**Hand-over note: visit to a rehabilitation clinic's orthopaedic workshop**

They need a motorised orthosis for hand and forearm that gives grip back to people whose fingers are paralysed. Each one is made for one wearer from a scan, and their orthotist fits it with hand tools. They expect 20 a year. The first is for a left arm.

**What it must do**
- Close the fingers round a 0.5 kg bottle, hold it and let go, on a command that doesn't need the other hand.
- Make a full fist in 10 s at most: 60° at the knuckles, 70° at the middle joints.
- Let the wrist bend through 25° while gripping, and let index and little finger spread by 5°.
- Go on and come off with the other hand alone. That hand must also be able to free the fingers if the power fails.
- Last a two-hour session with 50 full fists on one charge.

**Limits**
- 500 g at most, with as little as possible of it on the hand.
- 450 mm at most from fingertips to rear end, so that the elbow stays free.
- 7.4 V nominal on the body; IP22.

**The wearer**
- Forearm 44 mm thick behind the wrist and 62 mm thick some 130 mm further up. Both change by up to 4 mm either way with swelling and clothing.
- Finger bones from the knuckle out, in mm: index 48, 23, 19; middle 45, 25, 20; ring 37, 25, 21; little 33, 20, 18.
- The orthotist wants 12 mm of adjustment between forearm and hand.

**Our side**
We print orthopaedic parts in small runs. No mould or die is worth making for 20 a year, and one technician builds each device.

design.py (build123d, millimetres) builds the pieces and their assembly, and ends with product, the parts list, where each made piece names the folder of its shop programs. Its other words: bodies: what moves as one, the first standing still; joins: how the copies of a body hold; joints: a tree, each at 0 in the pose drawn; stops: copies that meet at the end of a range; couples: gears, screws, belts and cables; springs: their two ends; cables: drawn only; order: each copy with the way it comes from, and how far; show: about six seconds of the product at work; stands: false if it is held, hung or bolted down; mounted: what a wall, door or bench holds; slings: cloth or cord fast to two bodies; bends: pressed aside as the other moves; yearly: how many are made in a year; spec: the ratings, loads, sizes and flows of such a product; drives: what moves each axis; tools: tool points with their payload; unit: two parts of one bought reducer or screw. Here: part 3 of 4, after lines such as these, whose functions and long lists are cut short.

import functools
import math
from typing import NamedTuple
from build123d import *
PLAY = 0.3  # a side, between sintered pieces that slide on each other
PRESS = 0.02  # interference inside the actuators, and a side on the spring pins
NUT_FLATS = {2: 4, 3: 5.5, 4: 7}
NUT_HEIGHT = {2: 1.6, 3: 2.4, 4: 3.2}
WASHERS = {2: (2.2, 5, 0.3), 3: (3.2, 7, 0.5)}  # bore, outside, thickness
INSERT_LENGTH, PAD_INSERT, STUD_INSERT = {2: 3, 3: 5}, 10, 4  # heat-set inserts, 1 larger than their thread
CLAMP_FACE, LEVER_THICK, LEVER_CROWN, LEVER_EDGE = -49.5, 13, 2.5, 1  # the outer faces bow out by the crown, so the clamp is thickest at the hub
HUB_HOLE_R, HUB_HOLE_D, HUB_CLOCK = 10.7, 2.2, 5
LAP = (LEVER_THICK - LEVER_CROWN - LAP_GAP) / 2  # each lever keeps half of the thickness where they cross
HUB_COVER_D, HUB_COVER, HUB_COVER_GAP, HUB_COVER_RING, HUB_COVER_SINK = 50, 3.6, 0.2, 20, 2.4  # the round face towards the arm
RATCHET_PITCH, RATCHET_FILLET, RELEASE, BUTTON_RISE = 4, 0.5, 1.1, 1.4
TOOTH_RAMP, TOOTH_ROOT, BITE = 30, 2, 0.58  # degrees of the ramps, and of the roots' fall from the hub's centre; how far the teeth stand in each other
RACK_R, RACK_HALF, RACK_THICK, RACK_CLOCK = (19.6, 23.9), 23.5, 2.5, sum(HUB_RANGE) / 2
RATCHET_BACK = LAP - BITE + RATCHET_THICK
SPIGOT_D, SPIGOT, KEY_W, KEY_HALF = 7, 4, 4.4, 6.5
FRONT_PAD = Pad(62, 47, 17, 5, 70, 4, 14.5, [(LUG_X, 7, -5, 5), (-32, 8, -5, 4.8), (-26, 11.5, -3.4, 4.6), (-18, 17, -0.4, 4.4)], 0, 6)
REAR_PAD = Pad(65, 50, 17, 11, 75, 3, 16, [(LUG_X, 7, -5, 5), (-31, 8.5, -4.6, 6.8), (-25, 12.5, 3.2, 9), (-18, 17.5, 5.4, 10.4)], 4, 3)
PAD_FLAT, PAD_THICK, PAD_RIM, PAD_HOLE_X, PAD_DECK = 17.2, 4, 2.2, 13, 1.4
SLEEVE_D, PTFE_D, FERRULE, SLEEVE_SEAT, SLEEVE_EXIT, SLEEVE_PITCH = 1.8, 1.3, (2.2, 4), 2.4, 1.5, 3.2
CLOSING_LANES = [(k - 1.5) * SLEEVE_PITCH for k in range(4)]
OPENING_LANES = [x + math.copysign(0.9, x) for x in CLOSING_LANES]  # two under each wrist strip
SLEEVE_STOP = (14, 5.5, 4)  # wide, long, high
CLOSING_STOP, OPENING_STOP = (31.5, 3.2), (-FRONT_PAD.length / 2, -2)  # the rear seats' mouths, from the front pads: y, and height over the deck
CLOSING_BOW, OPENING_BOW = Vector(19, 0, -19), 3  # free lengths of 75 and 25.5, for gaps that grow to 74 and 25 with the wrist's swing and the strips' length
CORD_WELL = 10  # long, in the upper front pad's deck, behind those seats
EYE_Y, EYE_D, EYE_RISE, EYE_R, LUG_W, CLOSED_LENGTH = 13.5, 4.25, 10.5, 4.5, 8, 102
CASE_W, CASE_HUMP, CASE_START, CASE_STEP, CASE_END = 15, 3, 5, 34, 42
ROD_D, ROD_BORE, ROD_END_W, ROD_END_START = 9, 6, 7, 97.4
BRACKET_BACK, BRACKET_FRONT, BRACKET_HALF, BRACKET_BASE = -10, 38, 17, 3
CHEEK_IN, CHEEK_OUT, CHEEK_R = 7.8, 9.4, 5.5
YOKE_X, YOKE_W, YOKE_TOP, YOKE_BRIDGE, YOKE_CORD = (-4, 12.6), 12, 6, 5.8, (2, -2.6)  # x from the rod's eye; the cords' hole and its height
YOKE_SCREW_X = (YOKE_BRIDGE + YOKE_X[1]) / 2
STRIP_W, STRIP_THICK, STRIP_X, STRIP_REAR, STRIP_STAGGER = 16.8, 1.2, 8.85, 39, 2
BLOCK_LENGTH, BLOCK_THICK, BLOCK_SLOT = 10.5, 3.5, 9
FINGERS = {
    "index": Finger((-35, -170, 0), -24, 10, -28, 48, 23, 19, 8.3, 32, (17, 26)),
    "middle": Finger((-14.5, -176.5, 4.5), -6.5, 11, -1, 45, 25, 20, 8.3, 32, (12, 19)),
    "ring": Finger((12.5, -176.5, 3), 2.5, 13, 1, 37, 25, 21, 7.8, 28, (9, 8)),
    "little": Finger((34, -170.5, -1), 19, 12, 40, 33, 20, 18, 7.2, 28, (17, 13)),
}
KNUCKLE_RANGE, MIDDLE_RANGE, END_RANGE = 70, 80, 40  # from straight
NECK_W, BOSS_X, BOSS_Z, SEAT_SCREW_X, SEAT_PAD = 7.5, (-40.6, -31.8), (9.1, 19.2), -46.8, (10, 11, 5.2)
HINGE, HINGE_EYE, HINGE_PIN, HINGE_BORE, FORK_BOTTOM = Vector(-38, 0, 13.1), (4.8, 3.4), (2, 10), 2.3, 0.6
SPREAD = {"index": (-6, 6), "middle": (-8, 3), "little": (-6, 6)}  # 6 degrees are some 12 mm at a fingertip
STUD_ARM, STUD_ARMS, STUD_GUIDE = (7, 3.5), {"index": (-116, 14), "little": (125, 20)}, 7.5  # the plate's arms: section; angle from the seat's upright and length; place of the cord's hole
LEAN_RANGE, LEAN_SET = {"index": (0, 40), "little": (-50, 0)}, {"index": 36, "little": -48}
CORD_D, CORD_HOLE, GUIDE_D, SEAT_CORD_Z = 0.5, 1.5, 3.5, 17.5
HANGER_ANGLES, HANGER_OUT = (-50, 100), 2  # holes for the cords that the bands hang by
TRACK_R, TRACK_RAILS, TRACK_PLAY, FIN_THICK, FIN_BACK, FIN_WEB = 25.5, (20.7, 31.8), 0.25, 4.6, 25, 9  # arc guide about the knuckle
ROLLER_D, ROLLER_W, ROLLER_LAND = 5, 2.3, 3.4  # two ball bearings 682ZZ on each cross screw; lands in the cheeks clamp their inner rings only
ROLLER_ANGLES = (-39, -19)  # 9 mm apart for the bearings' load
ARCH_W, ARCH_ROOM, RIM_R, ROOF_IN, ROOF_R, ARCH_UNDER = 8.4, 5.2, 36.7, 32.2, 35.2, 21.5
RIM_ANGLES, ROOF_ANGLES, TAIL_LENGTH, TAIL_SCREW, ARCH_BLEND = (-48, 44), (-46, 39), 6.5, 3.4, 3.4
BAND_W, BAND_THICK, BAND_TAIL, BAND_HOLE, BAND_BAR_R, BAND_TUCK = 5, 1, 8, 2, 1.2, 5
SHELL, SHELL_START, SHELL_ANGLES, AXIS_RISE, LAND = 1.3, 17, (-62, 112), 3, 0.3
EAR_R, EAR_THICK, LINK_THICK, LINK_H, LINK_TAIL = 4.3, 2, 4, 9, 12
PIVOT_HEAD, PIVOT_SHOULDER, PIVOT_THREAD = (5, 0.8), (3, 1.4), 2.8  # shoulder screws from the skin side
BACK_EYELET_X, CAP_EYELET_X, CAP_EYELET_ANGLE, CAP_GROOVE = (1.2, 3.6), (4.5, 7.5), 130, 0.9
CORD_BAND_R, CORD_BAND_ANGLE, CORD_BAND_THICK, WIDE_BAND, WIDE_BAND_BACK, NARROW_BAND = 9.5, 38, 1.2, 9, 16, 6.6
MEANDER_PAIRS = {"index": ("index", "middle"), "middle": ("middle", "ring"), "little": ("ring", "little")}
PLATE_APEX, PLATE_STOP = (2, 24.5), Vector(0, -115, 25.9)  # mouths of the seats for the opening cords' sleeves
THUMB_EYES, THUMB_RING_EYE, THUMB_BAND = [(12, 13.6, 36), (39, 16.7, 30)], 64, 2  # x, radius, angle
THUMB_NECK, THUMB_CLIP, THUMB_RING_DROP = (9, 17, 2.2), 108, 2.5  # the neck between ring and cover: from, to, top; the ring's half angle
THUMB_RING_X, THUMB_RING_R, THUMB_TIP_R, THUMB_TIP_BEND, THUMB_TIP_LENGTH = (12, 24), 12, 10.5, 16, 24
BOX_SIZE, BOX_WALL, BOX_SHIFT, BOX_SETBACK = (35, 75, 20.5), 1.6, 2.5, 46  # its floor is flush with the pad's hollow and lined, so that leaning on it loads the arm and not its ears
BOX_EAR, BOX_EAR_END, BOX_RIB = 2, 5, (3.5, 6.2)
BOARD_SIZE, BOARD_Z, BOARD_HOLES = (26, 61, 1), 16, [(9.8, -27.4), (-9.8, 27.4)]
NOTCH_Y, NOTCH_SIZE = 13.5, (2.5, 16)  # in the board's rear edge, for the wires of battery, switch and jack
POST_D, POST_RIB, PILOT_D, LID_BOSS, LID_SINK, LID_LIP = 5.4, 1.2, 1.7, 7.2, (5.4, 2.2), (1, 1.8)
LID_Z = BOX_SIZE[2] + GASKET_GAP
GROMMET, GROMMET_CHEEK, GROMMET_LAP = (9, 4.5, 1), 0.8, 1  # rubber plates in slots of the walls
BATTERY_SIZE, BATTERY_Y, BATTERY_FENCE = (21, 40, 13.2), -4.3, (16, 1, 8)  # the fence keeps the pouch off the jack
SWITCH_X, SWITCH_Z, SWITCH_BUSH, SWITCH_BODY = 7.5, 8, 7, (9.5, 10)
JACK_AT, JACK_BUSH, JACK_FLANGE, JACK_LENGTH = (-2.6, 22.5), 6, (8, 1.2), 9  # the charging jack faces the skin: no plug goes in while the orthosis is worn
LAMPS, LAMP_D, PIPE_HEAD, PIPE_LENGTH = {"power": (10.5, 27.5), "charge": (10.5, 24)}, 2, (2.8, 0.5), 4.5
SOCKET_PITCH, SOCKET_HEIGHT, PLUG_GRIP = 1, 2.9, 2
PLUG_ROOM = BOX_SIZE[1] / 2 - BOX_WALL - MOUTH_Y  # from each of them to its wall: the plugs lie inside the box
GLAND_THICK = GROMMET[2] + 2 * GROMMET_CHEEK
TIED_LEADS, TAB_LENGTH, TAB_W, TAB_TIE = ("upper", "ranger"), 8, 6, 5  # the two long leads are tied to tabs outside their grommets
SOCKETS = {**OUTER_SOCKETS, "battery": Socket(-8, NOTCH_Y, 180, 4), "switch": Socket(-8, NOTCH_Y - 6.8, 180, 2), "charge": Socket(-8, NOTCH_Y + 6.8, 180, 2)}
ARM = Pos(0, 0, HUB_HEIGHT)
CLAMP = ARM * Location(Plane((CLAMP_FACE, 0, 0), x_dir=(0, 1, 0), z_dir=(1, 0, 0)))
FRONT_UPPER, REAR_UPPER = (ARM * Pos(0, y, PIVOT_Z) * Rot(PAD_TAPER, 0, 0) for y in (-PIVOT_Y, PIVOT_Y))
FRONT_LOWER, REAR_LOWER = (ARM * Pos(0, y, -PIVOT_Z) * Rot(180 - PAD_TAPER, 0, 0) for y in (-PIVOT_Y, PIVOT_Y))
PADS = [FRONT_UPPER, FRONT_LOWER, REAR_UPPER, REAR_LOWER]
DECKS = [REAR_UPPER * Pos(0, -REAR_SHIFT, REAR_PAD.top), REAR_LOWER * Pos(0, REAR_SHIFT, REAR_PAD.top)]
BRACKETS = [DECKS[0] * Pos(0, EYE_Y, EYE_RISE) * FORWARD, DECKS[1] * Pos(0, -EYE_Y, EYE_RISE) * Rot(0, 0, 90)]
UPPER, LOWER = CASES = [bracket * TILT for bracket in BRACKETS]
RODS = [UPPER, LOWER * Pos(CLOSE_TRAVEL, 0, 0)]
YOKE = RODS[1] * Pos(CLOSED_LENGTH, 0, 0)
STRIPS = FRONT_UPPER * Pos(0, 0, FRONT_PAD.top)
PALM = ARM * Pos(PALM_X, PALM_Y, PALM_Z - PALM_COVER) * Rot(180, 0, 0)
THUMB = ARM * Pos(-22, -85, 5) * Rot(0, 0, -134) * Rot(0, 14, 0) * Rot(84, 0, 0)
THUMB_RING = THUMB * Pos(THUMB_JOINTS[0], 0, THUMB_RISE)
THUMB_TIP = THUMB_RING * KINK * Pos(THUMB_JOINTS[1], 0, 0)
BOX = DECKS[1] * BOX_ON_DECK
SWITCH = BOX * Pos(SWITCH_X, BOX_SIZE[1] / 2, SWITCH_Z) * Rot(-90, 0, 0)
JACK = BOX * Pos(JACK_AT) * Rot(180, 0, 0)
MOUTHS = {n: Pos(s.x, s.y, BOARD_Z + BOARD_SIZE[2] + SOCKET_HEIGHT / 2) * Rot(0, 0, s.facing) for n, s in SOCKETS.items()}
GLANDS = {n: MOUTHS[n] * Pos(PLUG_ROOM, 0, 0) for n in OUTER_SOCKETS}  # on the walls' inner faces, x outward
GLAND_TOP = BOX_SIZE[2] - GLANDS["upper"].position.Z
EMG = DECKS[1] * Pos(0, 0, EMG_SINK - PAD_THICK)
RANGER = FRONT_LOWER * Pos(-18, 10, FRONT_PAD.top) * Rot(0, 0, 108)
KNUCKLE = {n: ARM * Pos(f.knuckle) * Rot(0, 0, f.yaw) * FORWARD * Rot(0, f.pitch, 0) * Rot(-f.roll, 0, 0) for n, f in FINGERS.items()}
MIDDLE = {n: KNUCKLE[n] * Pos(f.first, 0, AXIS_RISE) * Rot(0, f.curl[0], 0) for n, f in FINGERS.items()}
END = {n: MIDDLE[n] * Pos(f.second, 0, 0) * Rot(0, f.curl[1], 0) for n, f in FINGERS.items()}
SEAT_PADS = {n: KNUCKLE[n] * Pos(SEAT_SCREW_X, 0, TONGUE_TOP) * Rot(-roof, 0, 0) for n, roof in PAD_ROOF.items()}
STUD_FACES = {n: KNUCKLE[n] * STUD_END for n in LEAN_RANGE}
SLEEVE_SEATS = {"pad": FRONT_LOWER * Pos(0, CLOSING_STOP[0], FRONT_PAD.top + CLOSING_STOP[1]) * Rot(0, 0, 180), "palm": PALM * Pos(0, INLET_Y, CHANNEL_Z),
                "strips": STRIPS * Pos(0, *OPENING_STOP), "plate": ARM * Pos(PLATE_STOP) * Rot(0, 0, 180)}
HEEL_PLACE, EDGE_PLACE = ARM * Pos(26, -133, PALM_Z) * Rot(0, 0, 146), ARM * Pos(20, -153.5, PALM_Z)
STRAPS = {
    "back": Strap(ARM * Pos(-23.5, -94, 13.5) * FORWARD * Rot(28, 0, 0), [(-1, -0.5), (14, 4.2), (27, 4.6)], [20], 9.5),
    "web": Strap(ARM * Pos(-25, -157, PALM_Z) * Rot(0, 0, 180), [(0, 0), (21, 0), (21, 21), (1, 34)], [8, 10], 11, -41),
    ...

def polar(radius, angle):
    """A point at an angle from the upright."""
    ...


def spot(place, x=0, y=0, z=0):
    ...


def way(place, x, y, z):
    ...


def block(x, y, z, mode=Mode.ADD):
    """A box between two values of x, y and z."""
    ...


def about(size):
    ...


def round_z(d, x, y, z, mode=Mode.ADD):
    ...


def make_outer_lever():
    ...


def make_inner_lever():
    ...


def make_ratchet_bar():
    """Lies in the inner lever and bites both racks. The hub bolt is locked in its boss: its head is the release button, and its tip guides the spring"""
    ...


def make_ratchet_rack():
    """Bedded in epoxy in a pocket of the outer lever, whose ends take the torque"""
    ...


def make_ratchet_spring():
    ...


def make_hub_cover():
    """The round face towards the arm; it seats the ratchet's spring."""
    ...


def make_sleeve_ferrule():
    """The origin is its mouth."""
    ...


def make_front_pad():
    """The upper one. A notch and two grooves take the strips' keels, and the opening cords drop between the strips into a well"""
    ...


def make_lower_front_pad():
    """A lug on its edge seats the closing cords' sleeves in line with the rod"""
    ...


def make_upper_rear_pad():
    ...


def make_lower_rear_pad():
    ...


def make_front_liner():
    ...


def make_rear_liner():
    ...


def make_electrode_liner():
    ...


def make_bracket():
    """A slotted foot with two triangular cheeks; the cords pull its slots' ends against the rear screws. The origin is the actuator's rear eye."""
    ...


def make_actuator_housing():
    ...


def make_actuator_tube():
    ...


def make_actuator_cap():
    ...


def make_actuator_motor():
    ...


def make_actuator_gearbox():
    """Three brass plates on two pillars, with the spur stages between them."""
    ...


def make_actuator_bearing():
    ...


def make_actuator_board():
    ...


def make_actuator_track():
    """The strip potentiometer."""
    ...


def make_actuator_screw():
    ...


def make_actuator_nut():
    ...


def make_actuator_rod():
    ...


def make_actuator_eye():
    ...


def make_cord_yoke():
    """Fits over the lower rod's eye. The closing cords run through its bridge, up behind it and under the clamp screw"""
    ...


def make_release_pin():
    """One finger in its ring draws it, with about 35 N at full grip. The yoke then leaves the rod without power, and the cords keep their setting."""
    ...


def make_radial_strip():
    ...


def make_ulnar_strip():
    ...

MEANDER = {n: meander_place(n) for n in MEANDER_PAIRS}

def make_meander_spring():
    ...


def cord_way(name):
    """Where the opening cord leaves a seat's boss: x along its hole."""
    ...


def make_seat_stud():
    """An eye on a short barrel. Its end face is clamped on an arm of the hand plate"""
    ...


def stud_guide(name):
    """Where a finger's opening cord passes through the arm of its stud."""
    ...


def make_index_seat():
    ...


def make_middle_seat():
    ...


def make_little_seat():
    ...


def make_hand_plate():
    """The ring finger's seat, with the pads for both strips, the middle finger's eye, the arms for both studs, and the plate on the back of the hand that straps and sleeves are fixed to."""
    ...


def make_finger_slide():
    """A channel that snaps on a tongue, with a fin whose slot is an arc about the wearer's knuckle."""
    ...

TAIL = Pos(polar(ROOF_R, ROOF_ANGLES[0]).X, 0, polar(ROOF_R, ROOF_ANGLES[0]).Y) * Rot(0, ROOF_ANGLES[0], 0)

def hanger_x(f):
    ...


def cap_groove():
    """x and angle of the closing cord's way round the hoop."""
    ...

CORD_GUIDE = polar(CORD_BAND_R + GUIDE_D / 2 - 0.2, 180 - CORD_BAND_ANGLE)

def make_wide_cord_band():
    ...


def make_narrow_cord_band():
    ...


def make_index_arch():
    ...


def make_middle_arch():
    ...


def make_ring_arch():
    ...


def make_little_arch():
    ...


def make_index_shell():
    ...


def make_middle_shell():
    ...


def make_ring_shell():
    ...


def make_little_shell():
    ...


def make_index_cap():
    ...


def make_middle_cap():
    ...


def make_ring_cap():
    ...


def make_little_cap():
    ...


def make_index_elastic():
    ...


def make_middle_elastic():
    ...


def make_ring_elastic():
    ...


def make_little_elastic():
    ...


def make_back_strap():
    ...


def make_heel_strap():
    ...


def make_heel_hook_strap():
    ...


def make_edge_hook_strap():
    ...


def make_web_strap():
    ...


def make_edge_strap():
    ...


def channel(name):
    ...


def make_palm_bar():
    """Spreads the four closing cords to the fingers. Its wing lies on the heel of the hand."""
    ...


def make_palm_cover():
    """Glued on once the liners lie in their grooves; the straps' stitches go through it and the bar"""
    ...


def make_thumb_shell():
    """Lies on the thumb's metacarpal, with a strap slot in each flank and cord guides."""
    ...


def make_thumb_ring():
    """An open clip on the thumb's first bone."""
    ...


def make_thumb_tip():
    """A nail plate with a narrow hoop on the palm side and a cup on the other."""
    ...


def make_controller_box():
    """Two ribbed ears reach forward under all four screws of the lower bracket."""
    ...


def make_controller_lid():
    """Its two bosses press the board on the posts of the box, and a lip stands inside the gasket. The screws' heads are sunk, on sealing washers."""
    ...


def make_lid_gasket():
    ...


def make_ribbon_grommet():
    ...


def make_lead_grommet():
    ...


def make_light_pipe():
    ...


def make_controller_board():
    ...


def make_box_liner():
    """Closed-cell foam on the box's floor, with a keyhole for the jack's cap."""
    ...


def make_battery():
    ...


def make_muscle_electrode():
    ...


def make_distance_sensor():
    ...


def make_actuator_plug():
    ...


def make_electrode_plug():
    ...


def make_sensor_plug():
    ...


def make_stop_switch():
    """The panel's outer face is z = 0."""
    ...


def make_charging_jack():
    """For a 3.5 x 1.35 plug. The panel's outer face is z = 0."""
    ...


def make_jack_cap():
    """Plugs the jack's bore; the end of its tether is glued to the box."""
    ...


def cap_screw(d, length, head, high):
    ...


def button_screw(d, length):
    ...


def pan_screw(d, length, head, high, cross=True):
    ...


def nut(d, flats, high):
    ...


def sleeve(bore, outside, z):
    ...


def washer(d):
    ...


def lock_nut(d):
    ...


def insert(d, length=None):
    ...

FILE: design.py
def make_guide_roller():
    """Ball bearing 682ZZ, with its shields a little below the rings."""
    with BuildPart() as part:
        add(sleeve(2, ROLLER_D, (0, ROLLER_W)))
        for z in ((0, 0.15), (ROLLER_W - 0.15, ROLLER_W)):
            add(sleeve(2.9, ROLLER_D - 0.8, z), mode=Mode.SUBTRACT)
    return part.part


def make_hinge_pin():
    """Coiled spring pin, as it sits in its hole."""
    with BuildPart() as part:
        round_z(HINGE_PIN[0] + 2 * PRESS, 0, 0, about(HINGE_PIN[1]))
        chamfer(part.edges().filter_by(GeomType.CIRCLE), 0.15)
        round_z(HINGE_PIN[0] / 2, 0, 0, about(HINGE_PIN[1]), Mode.SUBTRACT)
    return part.part


def make_pivot_screw():
    with BuildPart() as part:
        round_z(PIVOT_HEAD[0], 0, 0, (0, PIVOT_HEAD[1]))
        round_z(PIVOT_SHOULDER[0], 0, 0, (-PIVOT_SHOULDER[1], 0))
        round_z(2, 0, 0, (-PIVOT_SHOULDER[1] - PIVOT_THREAD, 0))
        block(about(PIVOT_HEAD[0]), about(0.5), (PIVOT_HEAD[1] / 2, PIVOT_HEAD[1]), Mode.SUBTRACT)
    return part.part


# ---------------------------------------------------------------- where the fasteners sit; a screw's z points out of its hole

OUT_OF_CLAMP, FLIP = Rot(0, -90, 0), Rot(180, 0, 0)
TO_RADIAL, TO_ULNAR = Rot(90, 0, 0), Rot(-90, 0, 0)
PAD_BOLTS = [p * Pos(CLAMP_FACE, 0, 0) * OUT_OF_CLAMP for p in PADS]
STRIP_SCREWS = [STRIPS * Pos(x, y, STRIP_THICK) for x in (-PAD_HOLE_X, PAD_HOLE_X) for y in (0, FRONT_PAD.pitch)]
BRACKET_SCREWS = [DECKS[0] * Pos(x, y, BRACKET_BASE) for y in (0, REAR_PAD.pitch) for x in (-PAD_HOLE_X, PAD_HOLE_X)]
BOX_SCREWS = [DECKS[1] * Pos(x, y, BRACKET_BASE + BOX_EAR) for y in (0, -REAR_PAD.pitch) for x in (-PAD_HOLE_X, PAD_HOLE_X)]
COVER = CLAMP * Pos(0, 0, LEVER_THICK + HUB_COVER_GAP)
COVER_SCREWS = [COVER * Rot(0, 0, HUB_CLOCK + turn) * Pos(HUB_HOLE_R, 0, HUB_COVER - HUB_COVER_SINK) for turn in (0, 180)]
LID_SCREWS = [BOX * Pos(x, y, LID_Z + BOX_WALL - LID_SINK[1]) for x, y in BOARD_HOLES]
GROMMETS = [BOX * gland * Location(Plane.YZ.offset(GROMMET_CHEEK)) for gland in GLANDS.values()]
EYE_BOLTS = [UPPER * TO_RADIAL, LOWER * TO_ULNAR]
CORD_CLAMP = YOKE * Pos(YOKE_SCREW_X, 0, YOKE_TOP)
PIN = YOKE * TO_RADIAL * Pos(0, 0, YOKE_W / 2)
SEAT_SCREWS = list(SEAT_PADS.values())
STUD_SCREWS = [face * Pos(0, 0, STUD_ARM[1]) for face in STUD_FACES.values()]
HINGE_PINS = [KNUCKLE[n] * Pos(HINGE.X, 0, sum(BOSS_Z) / 2) for n in SPREAD]
FERRULES = {n: [seats * Pos(x, 0, 0) * TO_RADIAL for x in (CLOSING_LANES if n in ("pad", "palm") else OPENING_LANES)] for n, seats in SLEEVE_SEATS.items()}
AXLES = [k * Pos(polar(TRACK_R, a).X, 0, polar(TRACK_R, a).Y) * TO_RADIAL for k in KNUCKLE.values() for a in ROLLER_ANGLES]

TAIL_SCREWS = [k * TAIL * Pos(-TAIL_SCREW, 0, 0) for k in KNUCKLE.values()]
PIVOTS = [j[n] * Pos(0, f.radius + EAR_THICK + PLAY, 0) * TO_RADIAL for n, f in FINGERS.items() for j in (MIDDLE, END)]
PIVOTS += [t * Pos(0, 0, 0.1) * FLIP for t in (THUMB_RING, THUMB_TIP)]
WIDE_BANDS = {n: KNUCKLE[n] * Pos(f.first - WIDE_BAND_BACK, 0, AXIS_RISE) for n, f in FINGERS.items()}
NARROW_BANDS = {n: MIDDLE[n] * Pos(f.second / 2, 0, 0) for n, f in FINGERS.items()}
CROWN = Pos(0, 0, -PAD_THICK)
POCKET = Rot(0, 0, 30) * FLIP


def lift(place, z):
    return place * Pos(0, 0, z)


def on_washer(place, d):
    return lift(place, WASHERS[d][2])


def copies(piece, places):
    return [place * piece for place in places]


if __name__ == "__main__":
    assembly = Compound(children=[
        CLAMP * make_outer_lever(),  # Outer lever-1
        CLAMP * make_inner_lever(),  # Inner lever-1
        lift(CLAMP, LAP - BITE) * Rot(0, 180, 0) * make_ratchet_bar(),  # Ratchet bar-1
        *copies(make_ratchet_rack(), [lift(CLAMP, LAP) * Rot(0, 0, side + RACK_CLOCK) for side in (0, 180)]),  # Ratchet rack
        lift(CLAMP, RATCHET_BACK) * make_ratchet_spring(),  # Ratchet spring-1
        lift(CLAMP * FLIP, LEVER_CROWN + BUTTON_RISE) * cap_screw(6, 14, 10, 6),  # Hub bolt-1
        COVER * make_hub_cover(),  # Hub cover-1
        *copies(pan_screw(2.9, 9.5, 5.5, 2.4), COVER_SCREWS),  # Cover screw
        FRONT_UPPER * make_front_pad(),  # Front pad-1
        FRONT_LOWER * make_lower_front_pad(),  # Lower front pad-1
        REAR_UPPER * make_upper_rear_pad(),  # Upper rear pad-1
        REAR_LOWER * make_lower_rear_pad(),  # Lower rear pad-1
        *copies(make_front_liner(), [lift(p, FRONT_PAD.top) * CROWN for p in PADS[:2]]),  # Front liner
        DECKS[0] * CROWN * make_rear_liner(),  # Rear liner-1
        DECKS[1] * CROWN * make_electrode_liner(),  # Electrode liner-1
        *copies(cap_screw(3, 18, 5.5, 3), [PAD_BOLTS[k] for k in (0, 2, 3)]),  # Pad bolt
        PAD_BOLTS[1] * pan_screw(3, 18, 5.5, 2, cross=False),  # Slotted pad bolt-1
        *copies(insert(3, PAD_INSERT), [lift(p, SPIGOT - LEVER_THICK) for p in PAD_BOLTS]),  # Pad insert
        *copies(washer(3), [lift(p, -WASHERS[3][2]) for p in PAD_BOLTS]),  # Pad washer
        *copies(insert(3), [*SEAT_SCREWS, CORD_CLAMP]),  # Insert M3
        *copies(make_bracket(), BRACKETS),  # Bracket
        *copies(pan_screw(3, 8, 5.6, 2.4), [on_washer(p, 3) for p in BRACKET_SCREWS]),  # Bracket screw
        *copies(button_screw(3, 10), BOX_SCREWS),  # Box screw
        *copies(nut(3, NUT_FLATS[3], NUT_HEIGHT[3]), [lift(p, -BRACKET_BASE - PAD_DECK) * POCKET for p in (*BRACKET_SCREWS, *(lift(b, -BOX_EAR) for b in BOX_SCREWS))]),  # Nut M3
        *copies(button_screw(4, 25), [lift(p, CHEEK_OUT) for p in EYE_BOLTS]),  # Eye bolt
        *copies(lock_nut(4), [lift(p, -CHEEK_OUT) * FLIP for p in EYE_BOLTS]),  # Eye nut
        *copies(make_actuator_housing(), CASES),  # Actuator housing
        *copies(make_actuator_tube(), CASES),  # Actuator tube
        *copies(make_actuator_cap(), CASES),  # Actuator cap
        *copies(make_actuator_motor(), CASES),  # Actuator motor
        *copies(make_actuator_gearbox(), CASES),  # Actuator gearbox
        *copies(make_actuator_bearing(), CASES),  # Actuator bearing
        *copies(make_actuator_board(), CASES),  # Actuator board
        *copies(make_actuator_track(), CASES),  # Actuator track
        *copies(make_actuator_screw(), CASES),  # Actuator screw
        *copies(make_actuator_nut(), RODS),  # Actuator nut
        *copies(make_actuator_rod(), RODS),  # Actuator rod
        *copies(make_actuator_eye(), RODS),  # Actuator eye
        YOKE * make_cord_yoke(),  # Cord yoke-1
        PIN * make_release_pin(),  # Release pin-1
        on_washer(CORD_CLAMP, 3) * button_screw(3, 6),  # Cord screw-1
        STRIPS * make_radial_strip(),  # Radial strip-1
        STRIPS * make_ulnar_strip(),  # Ulnar strip-1
        *copies(button_screw(4, 6), STRIP_SCREWS),  # Strip screw
        *copies(nut(4, NUT_FLATS[4], NUT_HEIGHT[4]), [lift(p, -STRIP_THICK - PAD_DECK) * POCKET for p in STRIP_SCREWS]),  # Nut M4
        *copies(washer(3), [*(lift(p, BLOCK_THICK) for p in SEAT_SCREWS), *BRACKET_SCREWS, CORD_CLAMP, *STUD_SCREWS]),  # Washer M3
        *copies(button_screw(3, 8), [on_washer(lift(p, BLOCK_THICK), 3) for p in SEAT_SCREWS]),  # Seat screw
        KNUCKLE["index"] * make_index_seat(),  # Index seat-1
        KNUCKLE["middle"] * make_middle_seat(),  # Middle seat-1
        KNUCKLE["ring"] * make_hand_plate(),  # Hand plate-1
        KNUCKLE["little"] * make_little_seat(),  # Little seat-1
        *copies(make_seat_stud(), [KNUCKLE[n] for n in LEAN_RANGE]),  # Seat stud
        *copies(insert(3, STUD_INSERT), STUD_FACES.values()),  # Stud insert
        *copies(button_screw(3, 8), [on_washer(p, 3) for p in STUD_SCREWS]),  # Stud screw
        *copies(make_hinge_pin(), HINGE_PINS),  # Hinge pin
        *copies(make_sleeve_ferrule(), sum(FERRULES.values(), [])),  # Sleeve ferrule
        *copies(make_meander_spring(), MEANDER.values()),  # Meander spring
        *copies(make_finger_slide(), KNUCKLE.values()),  # Finger slide
        *copies(make_guide_roller(), [lift(p, z) for p in AXLES for z in (-ROLLER_W, 0)]),  # Guide roller
        *copies(pan_screw(2, 10, 4, 1.6), [lift(p, ARCH_W / 2) for p in AXLES]),  # Guide screw
        *copies(nut(2, NUT_FLATS[2], NUT_HEIGHT[2]), [lift(p, -ARCH_W / 2) * FLIP for p in AXLES]),  # Guide nut
        KNUCKLE["index"] * make_index_arch(),  # Index arch-1
        KNUCKLE["middle"] * make_middle_arch(),  # Middle arch-1
        KNUCKLE["ring"] * make_ring_arch(),  # Ring arch-1
        KNUCKLE["little"] * make_little_arch(),  # Little arch-1
        MIDDLE["index"] * make_index_shell(),  # Index shell-1
        MIDDLE["middle"] * make_middle_shell(),  # Middle shell-1
        MIDDLE["ring"] * make_ring_shell(),  # Ring shell-1
        MIDDLE["little"] * make_little_shell(),  # Little shell-1
        END["index"] * make_index_cap(),  # Index cap-1
        END["middle"] * make_middle_cap(),  # Middle cap-1
        END["ring"] * make_ring_cap(),  # Ring cap-1
        END["little"] * make_little_cap(),  # Little cap-1
        KNUCKLE["index"] * make_index_elastic(),  # Index elastic-1
        KNUCKLE["middle"] * make_middle_elastic(),  # Middle elastic-1
        KNUCKLE["ring"] * make_ring_elastic(),  # Ring elastic-1
        KNUCKLE["little"] * make_little_elastic(),  # Little elastic-1
        *copies(insert(2), [*PIVOTS, *TAIL_SCREWS]),  # Insert M2
        *copies(make_pivot_screw(), [lift(p, PIVOT_SHOULDER[1]) for p in PIVOTS]),  # Pivot screw
        *copies(washer(2), [lift(p, BAND_THICK) for p in TAIL_SCREWS]),  # Elastic washer
        *copies(cap_screw(2, 4, 3.8, 2), [on_washer(lift(p, BAND_THICK), 2) for p in TAIL_SCREWS]),  # Elastic screw
        *copies(make_wide_cord_band(), WIDE_BANDS.values()),  # Wide cord band
        *copies(make_narrow_cord_band(), NARROW_BANDS.values()),  # Narrow cord band
        PALM * make_palm_bar(),  # Palm bar-1
        PALM * make_palm_cover(),  # Palm cover-1
        THUMB * make_thumb_shell(),  # Thumb shell-1
        THUMB_RING * make_thumb_ring(),  # Thumb ring-1
        THUMB_TIP * make_thumb_tip(),  # Thumb tip-1
        STRAPS["back"].place * make_back_strap(),  # Back strap-1
        STRAPS["heel"].place * make_heel_strap(),  # Heel strap-1
        STRAPS["web"].place * make_web_strap(),  # Web strap-1
        STRAPS["edge"].place * make_edge_strap(),  # Edge strap-1
        HEEL_PLACE * make_heel_hook_strap(),  # Heel hook strap-1
        EDGE_PLACE * make_edge_hook_strap(),  # Edge hook strap-1
        BOX * make_controller_box(),  # Controller box-1
        BOX * make_controller_lid(),  # Controller lid-1
        lift(BOX, BOARD_Z) * make_controller_board(),  # Controller board-1
        *copies(washer(2), LID_SCREWS),  # Lid washer
        *copies(pan_screw(2.2, 13, 4.2, 1.8), [on_washer(p, 2) for p in LID_SCREWS]),  # Lid screw
        lift(BOX, BOX_SIZE[2]) * make_lid_gasket(),  # Lid gasket-1
        *copies(make_ribbon_grommet(), GROMMETS[:2]),  # Ribbon grommet
        *copies(make_lead_grommet(), GROMMETS[2:]),  # Lead grommet
        *copies(make_light_pipe(), [BOX * Pos(x, y, LID_Z + BOX_WALL) for x, y in LAMPS.values()]),  # Light pipe
        lift(BOX, -REAR_PAD.liner) * make_box_liner(),  # Box liner-1
        BOX * Pos(0, BATTERY_Y, BOX_WALL) * make_battery(),  # Battery-1
        SWITCH * make_stop_switch(),  # Stop switch-1
        SWITCH * nut(SWITCH_BUSH, 10, 1.8),  # Switch nut-1
        JACK * make_charging_jack(),  # Charging jack-1
        JACK * make_jack_cap(),  # Jack cap-1
        lift(JACK, -BOX_WALL) * FLIP * nut(JACK_BUSH, 8, 1.8),  # Jack nut-1
        *copies(make_actuator_plug(), [BOX * MOUTHS[n] for n in ("upper", "lower")]),  # Actuator plug
        BOX * MOUTHS["muscle"] * make_electrode_plug(),  # Electrode plug-1
        BOX * MOUTHS["ranger"] * make_sensor_plug(),  # Sensor plug-1
        EMG * make_muscle_electrode(),  # Muscle electrode-1
        RANGER * make_distance_sensor(),  # Distance sensor-1
    ])


# ---------------------------------------------------------------- the product

def many(name, *numbers):
    return [f"{name}-{n}" for n in numbers]


def joint(name, kind, on, moves, place, axis, span=None, **more):
    return {"name": name, "type": kind, "on": on, "moves": moves, "at": place.position, "axis": way(place, *axis), **({"range": span} if span else {}), **more}


def put(names, place=None, axis=(0, 0, 1), travel=25):
    step = {"put": [names] if isinstance(names, str) else names}
    return step if place is None else {**step, "from": way(place, *axis), "travel": travel}


def laid_in(name, how):
    return {"put": [name], "in_place": how}


def group(name, *steps):
    return {"group": name, "steps": list(steps)}


def via(body, place, at, along=(1, 0, 0)):
    return [body, spot(place, *at), way(place, *along)]


def cable(d, finish, *through):
    return {"d": d, "finish": finish, "through": list(through)}


DOWN, AHEAD, BACK, RADIAL, ULNAR = (0, 0, -1), (1, 0, 0), (-1, 0, 0), (0, -1, 0), (0, 1, 0)
NUMBER = {name: k + 1 for k, name in enumerate(FINGERS)}
BASE = {"index": "index base", "middle": "middle base", "ring": "hand", "little": "little base"}
SEAT = {"index": "Index seat-1", "middle": "Middle seat-1", "ring": "Hand plate-1", "little": "Little seat-1"}
ARCH, SHELLS, CAP, ELASTIC = ({n: f"{n.title()} {kind}-1" for n in FINGERS} for kind in ("arch", "shell", "cap", "elastic"))
PLUGS = {"upper": "Actuator plug-1", "lower": "Actuator plug-2", "muscle": "Electrode plug-1", "ranger": "Sensor plug-1"}
PAIR = {n: (2 * k - 1, 2 * k) for n, k in NUMBER.items()}
ROLLERS = {n: many("Guide roller", *range(4 * k - 3, 4 * k + 1)) for n, k in NUMBER.items()}
PAD_COPIES, PAD_SCREWS = ("Front pad-1", "Lower front pad-1", "Upper rear pad-1", "Lower rear pad-1"), ("Pad bolt-1", "Slotted pad bolt-1", "Pad bolt-2", "Pad bolt-3")
CASE_PARTS, ROD_PARTS = ("housing", "tube", "cap", "motor", "gearbox", "bearing", "board", "track"), ("nut", "rod", "eye")

# The opening cords are tied round the screws at the arches' tails, under their washers; their stroke is how far those draw away from the seats.
CORD_LOOP = TAIL * Pos(-TAIL_SCREW, 0, BAND_THICK - CORD_D / 2)
CORD_TIE = spot(CORD_LOOP, -WASHERS[2][1] / 2)
CORD_EXIT = Vector(BOSS_X[1], 0, SEAT_CORD_Z)
OPEN_TRAVEL = round((CORD_TIE.rotate(Axis.Y, KNUCKLE_RANGE) - CORD_EXIT).length - (CORD_TIE - CORD_EXIT).length)
FITTED = {f"{n} lean": angle for n, angle in LEAN_SET.items()}
RODS_LIFTED = {"upper rear pivot": 6, "lower rear pivot": 10}  # off the front pads, for putting it on
STUD = {n: k + 1 for k, n in enumerate(LEAN_RANGE)}
EYE_BODY, EYE_PIECE = ({n: name.format(n=n, k=STUD[n]) if n in STUD else plate for n in SPREAD} for name, plate in (("{n} stud", "hand"), ("Seat stud-{k}", "Hand plate-1")))
FERRULES_IN = {n: many("Sleeve ferrule", *range(4 * k + 1, 4 * k + 5)) for k, n in enumerate(SLEEVE_SEATS)}
GLAND_GROMMETS = dict(zip(GLANDS, (*many("Ribbon grommet", 1, 2), *many("Lead grommet", 1, 2))))
GRASP = 0.6  # the share of the whole stroke that a grasp takes
MEANDER_OF = {name: f"Meander spring-{k + 1}" for k, name in enumerate(MEANDER_PAIRS)}
CORD, SLEEVE = "#d8d2c4 plastic", "#e6e2d8 plastic"


def actuator(parts, k):
    return [f"Actuator {p}-{k}" for p in parts]


def sintered(name, **more):
    return {"folder": name.lower().replace(" ", "_"), "material": "PA12", "finish": "white plastic", **more}


def cut(name, material, finish, **more):
    return {"folder": name.lower().replace(" ", "_"), "material": material, "finish": finish, **more}


def actuator_part(material, finish, grams):
    return {"bought": "lead screw linear actuator 12 mm, 50 mm stroke, 210:1, 6 V 0.5 A, 80 N, with potentiometer", "material": material, "finish": finish, "grams": grams}


def thread(male, d, pitch, start, end):
    return [{"male": male, "d": d, "pitch": pitch, "from": start, "to": end}]


def rear_pad_steps(k):
    place, case = PADS[k + 1], CASES[k - 1]
    upper = [put(many("Washer M3", 3, 4, 5, 6), place), put(many("Bracket screw", 1, 2, 3, 4), place, travel=30), put("Rear liner-1", place, DOWN)]
    lower = [put("Muscle electrode-1", place, DOWN), put("Electrode liner-1", place, DOWN), put("@controller", place, travel=45), put(many("Box screw", 1, 2, 3, 4), place, travel=30)]
    return [put(f"{('Upper', 'Lower')[k - 1]} rear pad-1"), put(f"Pad insert-{k + 2}", place, BACK), put(many("Nut M3", *range(4 * k - 3, 4 * k + 1)), place, DOWN), put(f"Bracket-{k}", place), *(upper, lower)[k - 1],
            put(actuator((*CASE_PARTS, "screw", *ROD_PARTS), k), case, travel=35), put(f"Eye bolt-{k}", EYE_BOLTS[k - 1], travel=55),
            {"put": [f"Eye nut-{k}"], "path": [8 * way(EYE_BOLTS[k - 1], *DOWN), 30 * way(case, 0, 0, 1)]}]


def finger_steps(n):
    k, knuckle = NUMBER[n], KNUCKLE[n]
    return [group(f"{n} shell", put(SHELLS[n]), put(many("Insert M2", *PAIR[n]), knuckle, RADIAL)),
            group(f"{n} slide", put(f"Finger slide-{k}"), *[put(ROLLERS[n][side::2], knuckle, RADIAL, 15) for side in (0, 1)]),
            group(f"{n} module", put(ARCH[n]), put(f"Insert M2-{k + 10}", TAIL_SCREWS[k - 1]), put(f"@{n} shell", MIDDLE[n], AHEAD, 40), put(CAP[n], END[n], AHEAD),
                  put(many("Pivot screw", *PAIR[n]), knuckle, RADIAL), put(f"@{n} slide", knuckle, (-0.35, 0, -0.94), 45),
                  put(many("Guide screw", *PAIR[n]), knuckle, RADIAL), put(many("Guide nut", *PAIR[n]), knuckle, ULNAR, 15),
                  laid_in(ELASTIC[n], "threaded"), put(f"Elastic washer-{k}", TAIL_SCREWS[k - 1]), put(f"Elastic screw-{k}", TAIL_SCREWS[k - 1]))]


def sleeve_way(rear, front, lane, bow):
    """From the bottom of one ferrule, in a slack bow across the wrist, to the bottom of the other. Each end is a body and its seats."""
    (a, start), (b, end) = ((body, SLEEVE_SEATS[n] * Pos(lane * way(SLEEVE_SEATS[n], *AHEAD).X, 0, 0)) for body, n in (rear, front))
    gap = end.position - start.position
    bend = [[body, start.position + gap * share + bow * out, (gap * (1 - bow.length / gap.length) + bow * math.pi * slope).normalized()]
            for body, share, out, slope in ((a, 0.25, 0.5, 1), (b, 0.5, 1, 0), (b, 0.75, 0.5, -1))]
    return [*[via(a, start, (0, y, 0), RADIAL) for y in (FERRULE[1] - 0.3, 0)], *bend, *[via(b, end, (0, y, 0), ULNAR) for y in (0, FERRULE[1] - 0.3)]]


def closing_way(n, aside=0):
    """The bow hangs on the little finger's side, clear of what the hand holds"""
    return sleeve_way(("lower front pad", "pad"), ("hand", "palm"), CLOSING_LANES[NUMBER[n] - 1] + aside, CLOSING_BOW)


def channel_way(n, aside=0):
    path = channel(n)
    return [via("hand", PALM, (path @ (k / 12)) + Vector((path % (k / 12)).Y, -(path % (k / 12)).X, 0) * aside, path % (k / 12)) for k in range(13)]


def opening_way(n):
    lane = OPENING_LANES[NUMBER[n] - 1]
    return sleeve_way(("strips", "strips"), ("hand", "plate"), lane, Vector(math.copysign(OPENING_BOW, lane), 0, 0))


def cord_sleeve(stations):
    """Close-wound stainless coil 1.8 with a PTFE liner of 1.1 bore, in a white jacket. It carries the cord's pull back as a push, and loses about a third of it in the bends."""
    return cable(SLEEVE_D, SLEEVE, *stations)


def sleeve_liner(n):
    """A closing sleeve's PTFE liner runs on from its ferrule, through a groove of the palm bar to the outlet."""
    return cable(PTFE_D, SLEEVE, closing_way(n)[-1], *channel_way(n))


def guide_liners(n):
    """Short PTFE tubes, etched outside and glued into the guides of a finger's two bands. The closing cord runs in them."""
    bands = ((f"{n} first", WIDE_BANDS[n], WIDE_BAND), (f"{n} second", NARROW_BANDS[n], NARROW_BAND))
    return [cable(PTFE_D, SLEEVE, *[via(body, place, (x, side * CORD_GUIDE.X, CORD_GUIDE.Y - CORD_D / 2)) for x in about(length)])
            for body, place, length in bands for side in (-1, 1)]


def closing_cord(n, side):
    """One run of a finger's loop: from the yoke's clamp through a sleeve and both bands to the middle of the groove in the cap's hoop."""
    f, lane = FINGERS[n], CLOSING_LANES[NUMBER[n] - 1]
    bunch = polar(YOKE_CORD[0] / 2 - CORD_D / 2 - 0.05, 90 * NUMBER[n] + 22.5 * side)
    stations = [via("lower rod", YOKE, (YOKE_SCREW_X - 2, 2 * bunch.X, YOKE_TOP + CORD_D / 2), BACK), via("lower rod", YOKE, (YOKE_BRIDGE - 0.6, bunch.X, YOKE_TOP / 2), DOWN)]
    stations += [via("lower rod", YOKE, (x, bunch.X, YOKE_CORD[1] + bunch.Y)) for x in (YOKE_BRIDGE + 0.5, YOKE_X[1])]
    stations += [via("lower front pad", FRONT_LOWER, (lane, CLOSING_STOP[0] - SLEEVE_STOP[1] - 1, FRONT_PAD.top + CLOSING_STOP[1]), ULNAR)]
    stations += [*closing_way(n, side * CORD_D / 2), *channel_way(n, side * CORD_D / 2)]
    for body, place, length in ((f"{n} first", WIDE_BANDS[n], WIDE_BAND), (f"{n} second", NARROW_BANDS[n], NARROW_BAND)):
        stations += [via(body, place, (x, side * CORD_GUIDE.X, CORD_GUIDE.Y)) for x in about(length)]
    eye = polar(f.radius + SHELL + CORD_HOLE / 2 - 0.1, side * CAP_EYELET_ANGLE)
    stations += [via(f"{n} tip", END[n], (x, eye.X, eye.Y)) for x in CAP_EYELET_X]
    for (x, angle), lean in zip(cap_groove()[1:3], (0.2, 0)):
        at, along = polar(f.radius + SHELL + 0.1, side * angle), polar(1, side * (angle + 90))
        stations.append(via(f"{n} tip", END[n], (x, at.X, at.Y), (lean, along.X, along.Y)))
    return cable(CORD_D, CORD, *stations)


def band_hanger(n, wide, side):
    """A loop through a band's guide, beside the liner, knotted at a hole in the shell over it. It takes the closing cord's pull away from the finger."""
    f = FINGERS[n]
    body, place, length = (f"{n} first", WIDE_BANDS[n], WIDE_BAND) if wide else (f"{n} second", NARROW_BANDS[n], NARROW_BAND)
    if side < 0 or wide:
        angle, out = HANGER_ANGLES[side > 0], f.radius + (SHELL if side < 0 else EAR_THICK)
        top = [(polar(out - 0.5, angle), polar(1, angle)), (polar(out + 0.8, angle + side * 14), polar(1, angle + side * 104))]
    else:
        top = [(Vector(f.radius + HANGER_OUT, z), Vector(0, -1)) for z in (LINK_H / 2, -LINK_H / 2)]
    if side < 0:
        top.append((polar(CORD_BAND_R + 0.5, -100), polar(1, -190)))
    hole = (hanger_x(f) - f.first + WIDE_BAND_BACK) * wide
    down, up = ([via(body, place, (hole + s * 0.3, at.X, at.Y), (0, -s * along.X, -s * along.Y)) for at, along in top] for s in (-1, 1))
    guide = [via(body, place, (x, side * CORD_GUIDE.X, CORD_GUIDE.Y + PTFE_D / 2)) for x in about(length)]
    return cable(CORD_D, CORD, *down, *guide, *reversed(up))


def opening_cord(n):
    """Tied in the upper rod's eye, down through the gap between the wrist strips and through a sleeve. Its end loop lies round an arch's tail screw, clamped under the washer, so that it stays on when slack"""
    rank, lane, inward = NUMBER[n] - 2.5, OPENING_LANES[NUMBER[n] - 1], -math.copysign(1, FINGERS[n].roll)
    high, flank, well = 0.6 * (abs(rank) - 2), -inward * (ROD_END_W / 2 + 0.6), OPENING_STOP[0] + SLEEVE_STOP[1]
    stations = [via("upper rod", UPPER, (CLOSED_LENGTH + 1.4, 0, high), (0, -inward, 0)), via("upper rod", UPPER, (CLOSED_LENGTH + 1.4, 0.8 * flank, high), (0, -inward, 0)),
                via("upper rod", UPPER, (CLOSED_LENGTH + EYE_R, flank, high - 1), (1, 0, -0.3)), via("upper rod", UPPER, (CLOSED_LENGTH + 10, 0.2 * rank, -3.6), (1, 0, -0.2)),
                via("strips", STRIPS, (0, well + CORD_WELL + rank, 0.2), (0, -1, -0.3)), via("strips", STRIPS, (0.5 * lane, well + CORD_WELL / 2 - 1, -1.2), (0.1 * lane, -1, -0.2)),
                via("strips", STRIPS, (lane, well, OPENING_STOP[1]), RADIAL), *opening_way(n), via("hand", ARM, PLATE_STOP + Vector(lane, -SLEEVE_STOP[1], 0), RADIAL)]
    if n in STUD:
        stations.append(via("hand", ARM, PLATE_STOP + Vector(lane - 3 * inward, -SLEEVE_STOP[1] - 1.2, 0), (-inward, -0.2, 0)))
        stations += [via("hand", stud_guide(n), (0, 0, z), DOWN) for z in (STUD_ARM[1], 0)]
    else:
        stations.append(via("hand", SEAT_PADS[n], (0, (SEAT_PAD[1] / 2 + 1.2) * inward, -0.7)))
        stations.append(via("hand", SEAT_PADS[n], (BLOCK_LENGTH / 2 + 1, (SEAT_PAD[1] / 2 + 0.8) * inward, -0.4), (1, -0.2 * inward, 0.4)))
    stations += [via(BASE[n], KNUCKLE[n] * cord_way(n), (x, 0, 0)) for x in (BOSS_X[0] - BOSS_X[1] + 1.5, 0)]
    loop = [via(f"{n} first", KNUCKLE[n] * CORD_LOOP * Rot(0, 0, angle), (0, (BAND_HOLE + CORD_D) / 2, 0)) for angle in (0, -90, -180, -270)]
    return cable(CORD_D, CORD, *stations, via(f"{n} first", KNUCKLE[n], CORD_TIE, way(TAIL, *AHEAD)), *loop)


def cord_tail(k):
    """The untrimmed end of a run, beyond the clamp screw."""
    fan = k - 3.5
    return cable(CORD_D, CORD, via("lower rod", CORD_CLAMP, (0.5 * fan, -2.5, CORD_D / 2), (0.1 * fan, -1, 0.2)), via("lower rod", CORD_CLAMP, (4 + 2 * fan, -20 - 2 * (k % 3), 6 + k % 2), (0.5 + 0.12 * fan, -1, 0.3)))


def thumb_band():
    """An elastic cord through the guides on the back flank draws the ring up to the shell."""
    eyes = [polar(r + THUMB_BAND / 2, a) - Vector(0, r) for _, r, a in (*THUMB_EYES, (0, THUMB_RING_R, THUMB_RING_EYE))]
    return cable(THUMB_BAND, "black fabric", *[via("hand", THUMB, (x + k, eye.X, eye.Y)) for (x, *_), eye in zip(THUMB_EYES, eyes) for k in (-2, 2)],
                 *[via("thumb first", THUMB_RING, (x, eyes[-1].X, eyes[-1].Y - THUMB_RING_DROP)) for x in (THUMB_RING_X[0] + 2, THUMB_RING_X[1] - 2)])

def into_box(name, shift=0, stations=None):
    """Straight through a grommet, into the back of a plug."""
    stations = stations or (PLUG_ROOM + GLAND_THICK + (TAB_LENGTH if name in TIED_LEADS else 0.5), PLUG_GRIP - 0.2)
    return [via("lower rear pad", BOX * MOUTHS[name], (x, shift, 0), BACK) for x in stations]


def lead_tie(name):
    """A cable tie round a lead and its tab."""
    side, top, bottom = TAB_W / 2 + 1, 1.4, GLAND_TOP - GROMMET[1] - GROMMET_LAP - 0.3
    turn = ((0, top, ULNAR), (side, -1.2, DOWN), (side - 1.5, bottom - 0.3, RADIAL), (1.5 - side, bottom - 0.3, RADIAL), (-side, -1.2, (0, 0, 1)), (-0.5, top, ULNAR))
    return cable(0.8, "black plastic", *[via("lower rear pad", BOX * GLANDS[name], (GLAND_THICK + TAB_TIE, y, z), along) for y, z, along in turn])


def actuator_lead(k, core):
    """One of five cores: two to the motor, three to the potentiometer."""
    shift, finish = core - 2, ("#3b3a8c rubber", "#2c4a9c rubber", "#c8283c rubber", "#c8283c rubber", "#d9d2d0 rubber")[core]
    out = (CASE_START + 1, -shift, CASE_W / 2)
    if k == 1:
        return cable(1, finish, via("upper rear pad", UPPER, out, BACK), via("upper rear pad", UPPER, (-3 + 0.6 * shift, -4 - 0.8 * shift, 12.5), (-0.6, -1, 0.4)),
                     via("upper rear pad", ARM, (-25, 87 - shift, 50), (-1, 0.15, -0.9)), via("upper rear pad", ARM, (-44, 92 - shift, 26), (-0.35, 0.15, -1)),
                     via("lower rear pad", ARM, (-59, 104 - shift, -30), (-0.1, 0.2, -1)), *into_box("upper", shift))
    return cable(1, finish, via("lower rear pad", LOWER, out, BACK), *into_box("lower", -shift))


def box_wire(name, start, along, shift, finish):
    """From under the board, round the battery's end and up through the board's notch, to a socket."""
    x, y = NOTCH_SIZE[0] / 2 - BOARD_SIZE[0] / 2 - 0.5, NOTCH_Y + 0.4 * (SOCKETS[name].y - NOTCH_Y) - shift
    corner = [via("lower rear pad", BOX, (x + 3, BATTERY_Y + BATTERY_SIZE[1] / 2 + 3 + shift, BOARD_Z - 2), BACK)] * (name == "switch")
    return cable(0.8, finish, via("lower rear pad", BOX, start, along), *corner, via("lower rear pad", BOX, (x, y, BOARD_Z), (0, -len(corner), 1)), *into_box(name, shift, (1.5, -0.5)))


product = {
    "name": "Active hand and forearm orthosis",
    "yearly": 20,
    "pieces": {
        **{n: sintered(n) for n in ("Outer lever", "Inner lever", "Hub cover", "Front pad", "Lower front pad", "Upper rear pad", "Lower rear pad", "Bracket", "Cord yoke", "Index seat", "Middle seat",
                                    "Hand plate", "Little seat", "Seat stud", "Finger slide", "Wide cord band", "Narrow cord band", "Palm bar", "Palm cover", "Thumb shell", "Thumb ring", "Thumb tip")},
        **{n: sintered(n, finish="white paint") for n in ("Controller box", "Controller lid")},
        **{n: sintered(n, flexible=True) for n in ("Radial strip", "Ulnar strip", "Meander spring")},
        **{f"{n.title()} {kind}": sintered(f"{n} {kind}") for n in FINGERS for kind in ("arch", "shell", "cap")},
        **{f"{n.title()} elastic": cut(f"{n} elastic", "fabric", "black fabric") for n in FINGERS},  # woven elastic
        **{f"{n.capitalize()} strap": cut(f"{n} strap", "fabric", "black fabric") for n in STRAPS},
        **{n: cut(n, "foam", "dark grey foam") for n in ("Front liner", "Rear liner", "Electrode liner", "Box liner", "Lid gasket")},
        **{n: cut(n, "rubber EPDM", "black rubber") for n in ("Ribbon grommet", "Lead grommet")},
        **{n: cut(n, "stainless steel 420", "stainless steel") for n in ("Ratchet bar", "Ratchet rack")},
        "Ratchet spring": cut("Ratchet spring", "stainless steel 304", "stainless steel"),
        "Controller board": cut("Controller board", "FR4", "green plastic"),
        "Actuator housing": actuator_part("PA6-GF30", "black plastic", 7),
        "Actuator tube": actuator_part("aluminium 6063-T6", "aluminium", 6.5),
        "Actuator cap": actuator_part("acetal (POM)", "black plastic", 0.6),
        "Actuator motor": actuator_part("steel DC01", "zinc steel", 7.5),
        "Actuator gearbox": actuator_part("brass C260", "brass", 4.5),
        "Actuator bearing": actuator_part("bearing steel 100Cr6", "steel", 0.5),
        "Actuator board": actuator_part("FR4", "green plastic", 1.5),
        "Actuator track": actuator_part("FR4", "black plastic", 0.3),
        "Actuator screw": actuator_part("brass C360", "brass", 6.5),
        "Actuator nut": actuator_part("acetal (POM)", "black plastic", 0.8),
        "Actuator rod": actuator_part("aluminium 6063-T6", "aluminium", 3.3),
        "Actuator eye": actuator_part("PA6-GF30", "black plastic", 0.6),
        **{n: {"bought": b} for n, b in {
            "Stud insert": "INSERT M3x4", "Cover screw": "TAPPING 2.9x9.5", "Pad insert": "INSERT M3x10", "Pad washer": "ISO7089 M3", "Insert M3": "INSERT M3x5", "Insert M2": "INSERT M2x3",
            "Bracket screw": "ISO7045 M3x8", "Box screw": "ISO7380 M3x10", "Nut M3": "ISO4032 M3", "Eye nut": "ISO10511 M4", "Cord screw": "ISO7380 M3x6", "Nut M4": "ISO4032 M4",
            "Washer M3": "ISO7089 M3", "Guide screw": "ISO7045 M2x10", "Guide nut": "ISO4032 M2", "Elastic washer": "ISO7089 M2", "Lid screw": "TAPPING 2.2x13",
            "Lid washer": "NYLON M2"}.items()},
        **{n: {"bought": b, "finish": "zinc steel"} for n, b in {"Hub bolt": "ISO4762 M6x14", "Pad bolt": "ISO4762 M3x18", "Eye bolt": "ISO7380 M4x25", "Elastic screw": "ISO4762 M2x4", "Stud screw": "ISO7380 M3x8"}.items()},
        "Strip screw": {"bought": "ISO7380 M4x6", "finish": "blackened steel"},
        "Seat screw": {"bought": "ISO7380 M3x8", "finish": "blackened steel"},
        "Slotted pad bolt": {"bought": "slotted cheese head screw ISO 1207 M3 x 18", "material": "bolt steel 23MnB4", "finish": "zinc steel", "grams": 1.2, "threads": thread(True, 3, 0.5, [0, 0, 0], [0, 0, -18])},
        "Pivot screw": {"bought": "flat head shoulder screw M2, shoulder 3 x 1.4", "material": "stainless steel 303", "finish": "stainless steel", "grams": 0.25,
                        "threads": thread(True, 2, 0.4, [0, 0, -PIVOT_SHOULDER[1]], [0, 0, -PIVOT_SHOULDER[1] - PIVOT_THREAD])},
        "Release pin": {"bought": "ball detent pin with pull ring, 4 x 17", "material": "stainless steel 303", "finish": "stainless steel", "grams": 3},
        "Hinge pin": {"bought": "coiled spring pin ISO 8750, 2 x 10", "material": "stainless spring steel 301", "finish": "stainless steel", "grams": 0.18},
        "Sleeve ferrule": {"bought": "crimp ferrule 2.2 x 4 for a 1.8 Bowden sleeve", "material": "brass C260", "finish": "nickel", "grams": 0.05},
        "Light pipe": {"bought": "panel light pipe 2 x 4.5 with head", "material": "PC", "finish": "clear", "grams": 0.02},
        "Jack cap": {"bought": "tethered sealing cap for a 3.5 DC socket", "material": "rubber EPDM", "finish": "black rubber", "grams": 0.15},
        "Guide roller": {"bought": "miniature ball bearing 682ZZ, 2 x 5 x 2.3", "material": "bearing steel 100Cr6", "finish": "steel", "grams": 0.19},
        "Battery": {"bought": "lithium polymer battery 7.4 V 400 mAh with protection, centre tap and thermistor, in shrink sleeve", "material": "PVC", "finish": "#3050a0 plastic", "grams": 23},
        "Stop switch": {"bought": "sealed latching push switch IP67, 24 V 2 A, M7 bush with panel seal", "material": "PA6", "finish": "#c0281e plastic", "grams": 3, "threads": thread(True, SWITCH_BUSH, 0.75, [0, 0, -BOX_WALL], [0, 0, 3])},
        "Switch nut": {"bought": "panel nut M7 x 0.75", "material": "brass C360", "finish": "nickel", "grams": 0.7, "threads": thread(False, SWITCH_BUSH, 0.75, [0, 0, 0], [0, 0, 1.8])},
        "Charging jack": {"bought": "sealed DC panel socket IP67, 3.5 x 1.35, 5 V 1 A, M6 bush with panel seal", "material": "brass C360", "finish": "nickel", "grams": 1.5, "threads": thread(True, JACK_BUSH, 0.5, [0, 0, 0], [0, 0, -JACK_LENGTH])},
        "Jack nut": {"bought": "panel nut M6 x 0.5", "material": "brass C360", "finish": "nickel", "grams": 0.4, "threads": thread(False, JACK_BUSH, 0.5, [0, 0, 0], [0, 0, 1.8])},
        **{f"{n} plug": {"bought": f"JST SH plug, {SOCKETS[s].pins} way, keyed", "material": "PBT-GF30", "finish": "white plastic", "grams": 0.1} for n, s in (("Actuator", "upper"), ("Electrode", "muscle"), ("Sensor", "ranger"))},
        "Muscle electrode": {"bought": "active EMG dry electrode 3.3 V 2 mA", "material": "ABS", "finish": "grey plastic", "grams": 3},
        "Distance sensor": {"bought": "time-of-flight distance sensor 3.3 V 20 mA, I2C", "material": "ABS", "finish": "black plastic", "grams": 1},
    },
    "bodies": {
        "upper rear pad": ["Upper rear pad-1", "Rear liner-1", "Pad insert-3", "Pad washer-3", "Pad bolt-2", "Bracket-1", *many("Bracket screw", 1, 2, 3, 4), *many("Washer M3", 3, 4, 5, 6), *many("Nut M3", 1, 2, 3, 4),
                           "Eye bolt-1", "Eye nut-1", *actuator(CASE_PARTS, 1)],
        "inner lever": ["Inner lever-1"],
        "ratchet": ["Ratchet bar-1", "Hub bolt-1"],
        "outer lever": ["Outer lever-1", *many("Ratchet rack", 1, 2), "Hub cover-1", *many("Cover screw", 1, 2), "Ratchet spring-1"],
        "upper front pad": ["Front pad-1", "Front liner-1", "Pad insert-1", "Pad washer-1", "Pad bolt-1", *many("Strip screw", 1, 2, 3, 4), *many("Nut M4", 1, 2, 3, 4)],
        "lower front pad": ["Lower front pad-1", "Front liner-2", "Pad insert-2", "Pad washer-2", "Slotted pad bolt-1", "Distance sensor-1", *FERRULES_IN["pad"]],
        "lower rear pad": ["Lower rear pad-1", "Electrode liner-1", "Muscle electrode-1", "Pad insert-4", "Pad washer-4", "Pad bolt-3", "Bracket-2", *many("Box screw", 1, 2, 3, 4), *many("Nut M3", 5, 6, 7, 8),
                           "Eye bolt-2", "Eye nut-2", *actuator(CASE_PARTS, 2), "Controller box-1", "Box liner-1", "Controller lid-1", "Controller board-1", *many("Lid screw", 1, 2), "Battery-1", "Stop switch-1", "Switch nut-1",
                           "Charging jack-1", "Jack nut-1", "Jack cap-1", *PLUGS.values(), *GLAND_GROMMETS.values(), "Lid gasket-1", *many("Lid washer", 1, 2), *many("Light pipe", 1, 2)],
        "upper rod": actuator(ROD_PARTS, 1),
        "lower rod": [*actuator(ROD_PARTS, 2), "Cord yoke-1", "Release pin-1", "Insert M3-3", "Washer M3-7", "Cord screw-1"],
        "upper screw": ["Actuator screw-1"],
        "lower screw": ["Actuator screw-2"],
        "strips": ["Radial strip-1", "Ulnar strip-1", *FERRULES_IN["strips"]],
        "hand": ["Hand plate-1", "Finger slide-3", *many("Insert M3", 1, 2), *many("Washer M3", 1, 2), *many("Seat screw", 1, 2), "Palm bar-1", "Palm cover-1", "Thumb shell-1",
                 *(f"{n.capitalize()} strap-1" for n in STRAPS), *FERRULES_IN["palm"], *FERRULES_IN["plate"]],
        **{f"{n} stud": [f"Seat stud-{k}", f"Stud insert-{k}", f"Stud screw-{k}", f"Washer M3-{k + 7}"] for n, k in STUD.items()},
        **{BASE[n]: [SEAT[n], f"Finger slide-{NUMBER[n]}", f"Hinge pin-{k + 1}", MEANDER_OF[n]] for k, n in enumerate(SPREAD)},
        **{f"{n} first": [ARCH[n], ELASTIC[n], *ROLLERS[n], *many("Guide screw", *PAIR[n]), *many("Guide nut", *PAIR[n]), f"Insert M2-{k + 10}", f"Elastic washer-{k}", f"Elastic screw-{k}", f"Wide cord band-{k}"]
           for n, k in NUMBER.items()},
        **{f"{n} second": [SHELLS[n], *many("Insert M2", *PAIR[n]), *many("Pivot screw", *PAIR[n]), f"Narrow cord band-{k}"] for n, k in NUMBER.items()},
        **{f"{n} tip": [CAP[n]] for n in FINGERS},
        "thumb first": ["Thumb ring-1", "Insert M2-9", "Pivot screw-9"],
        "thumb tip": ["Thumb tip-1", "Insert M2-10", "Pivot screw-10"],
    },
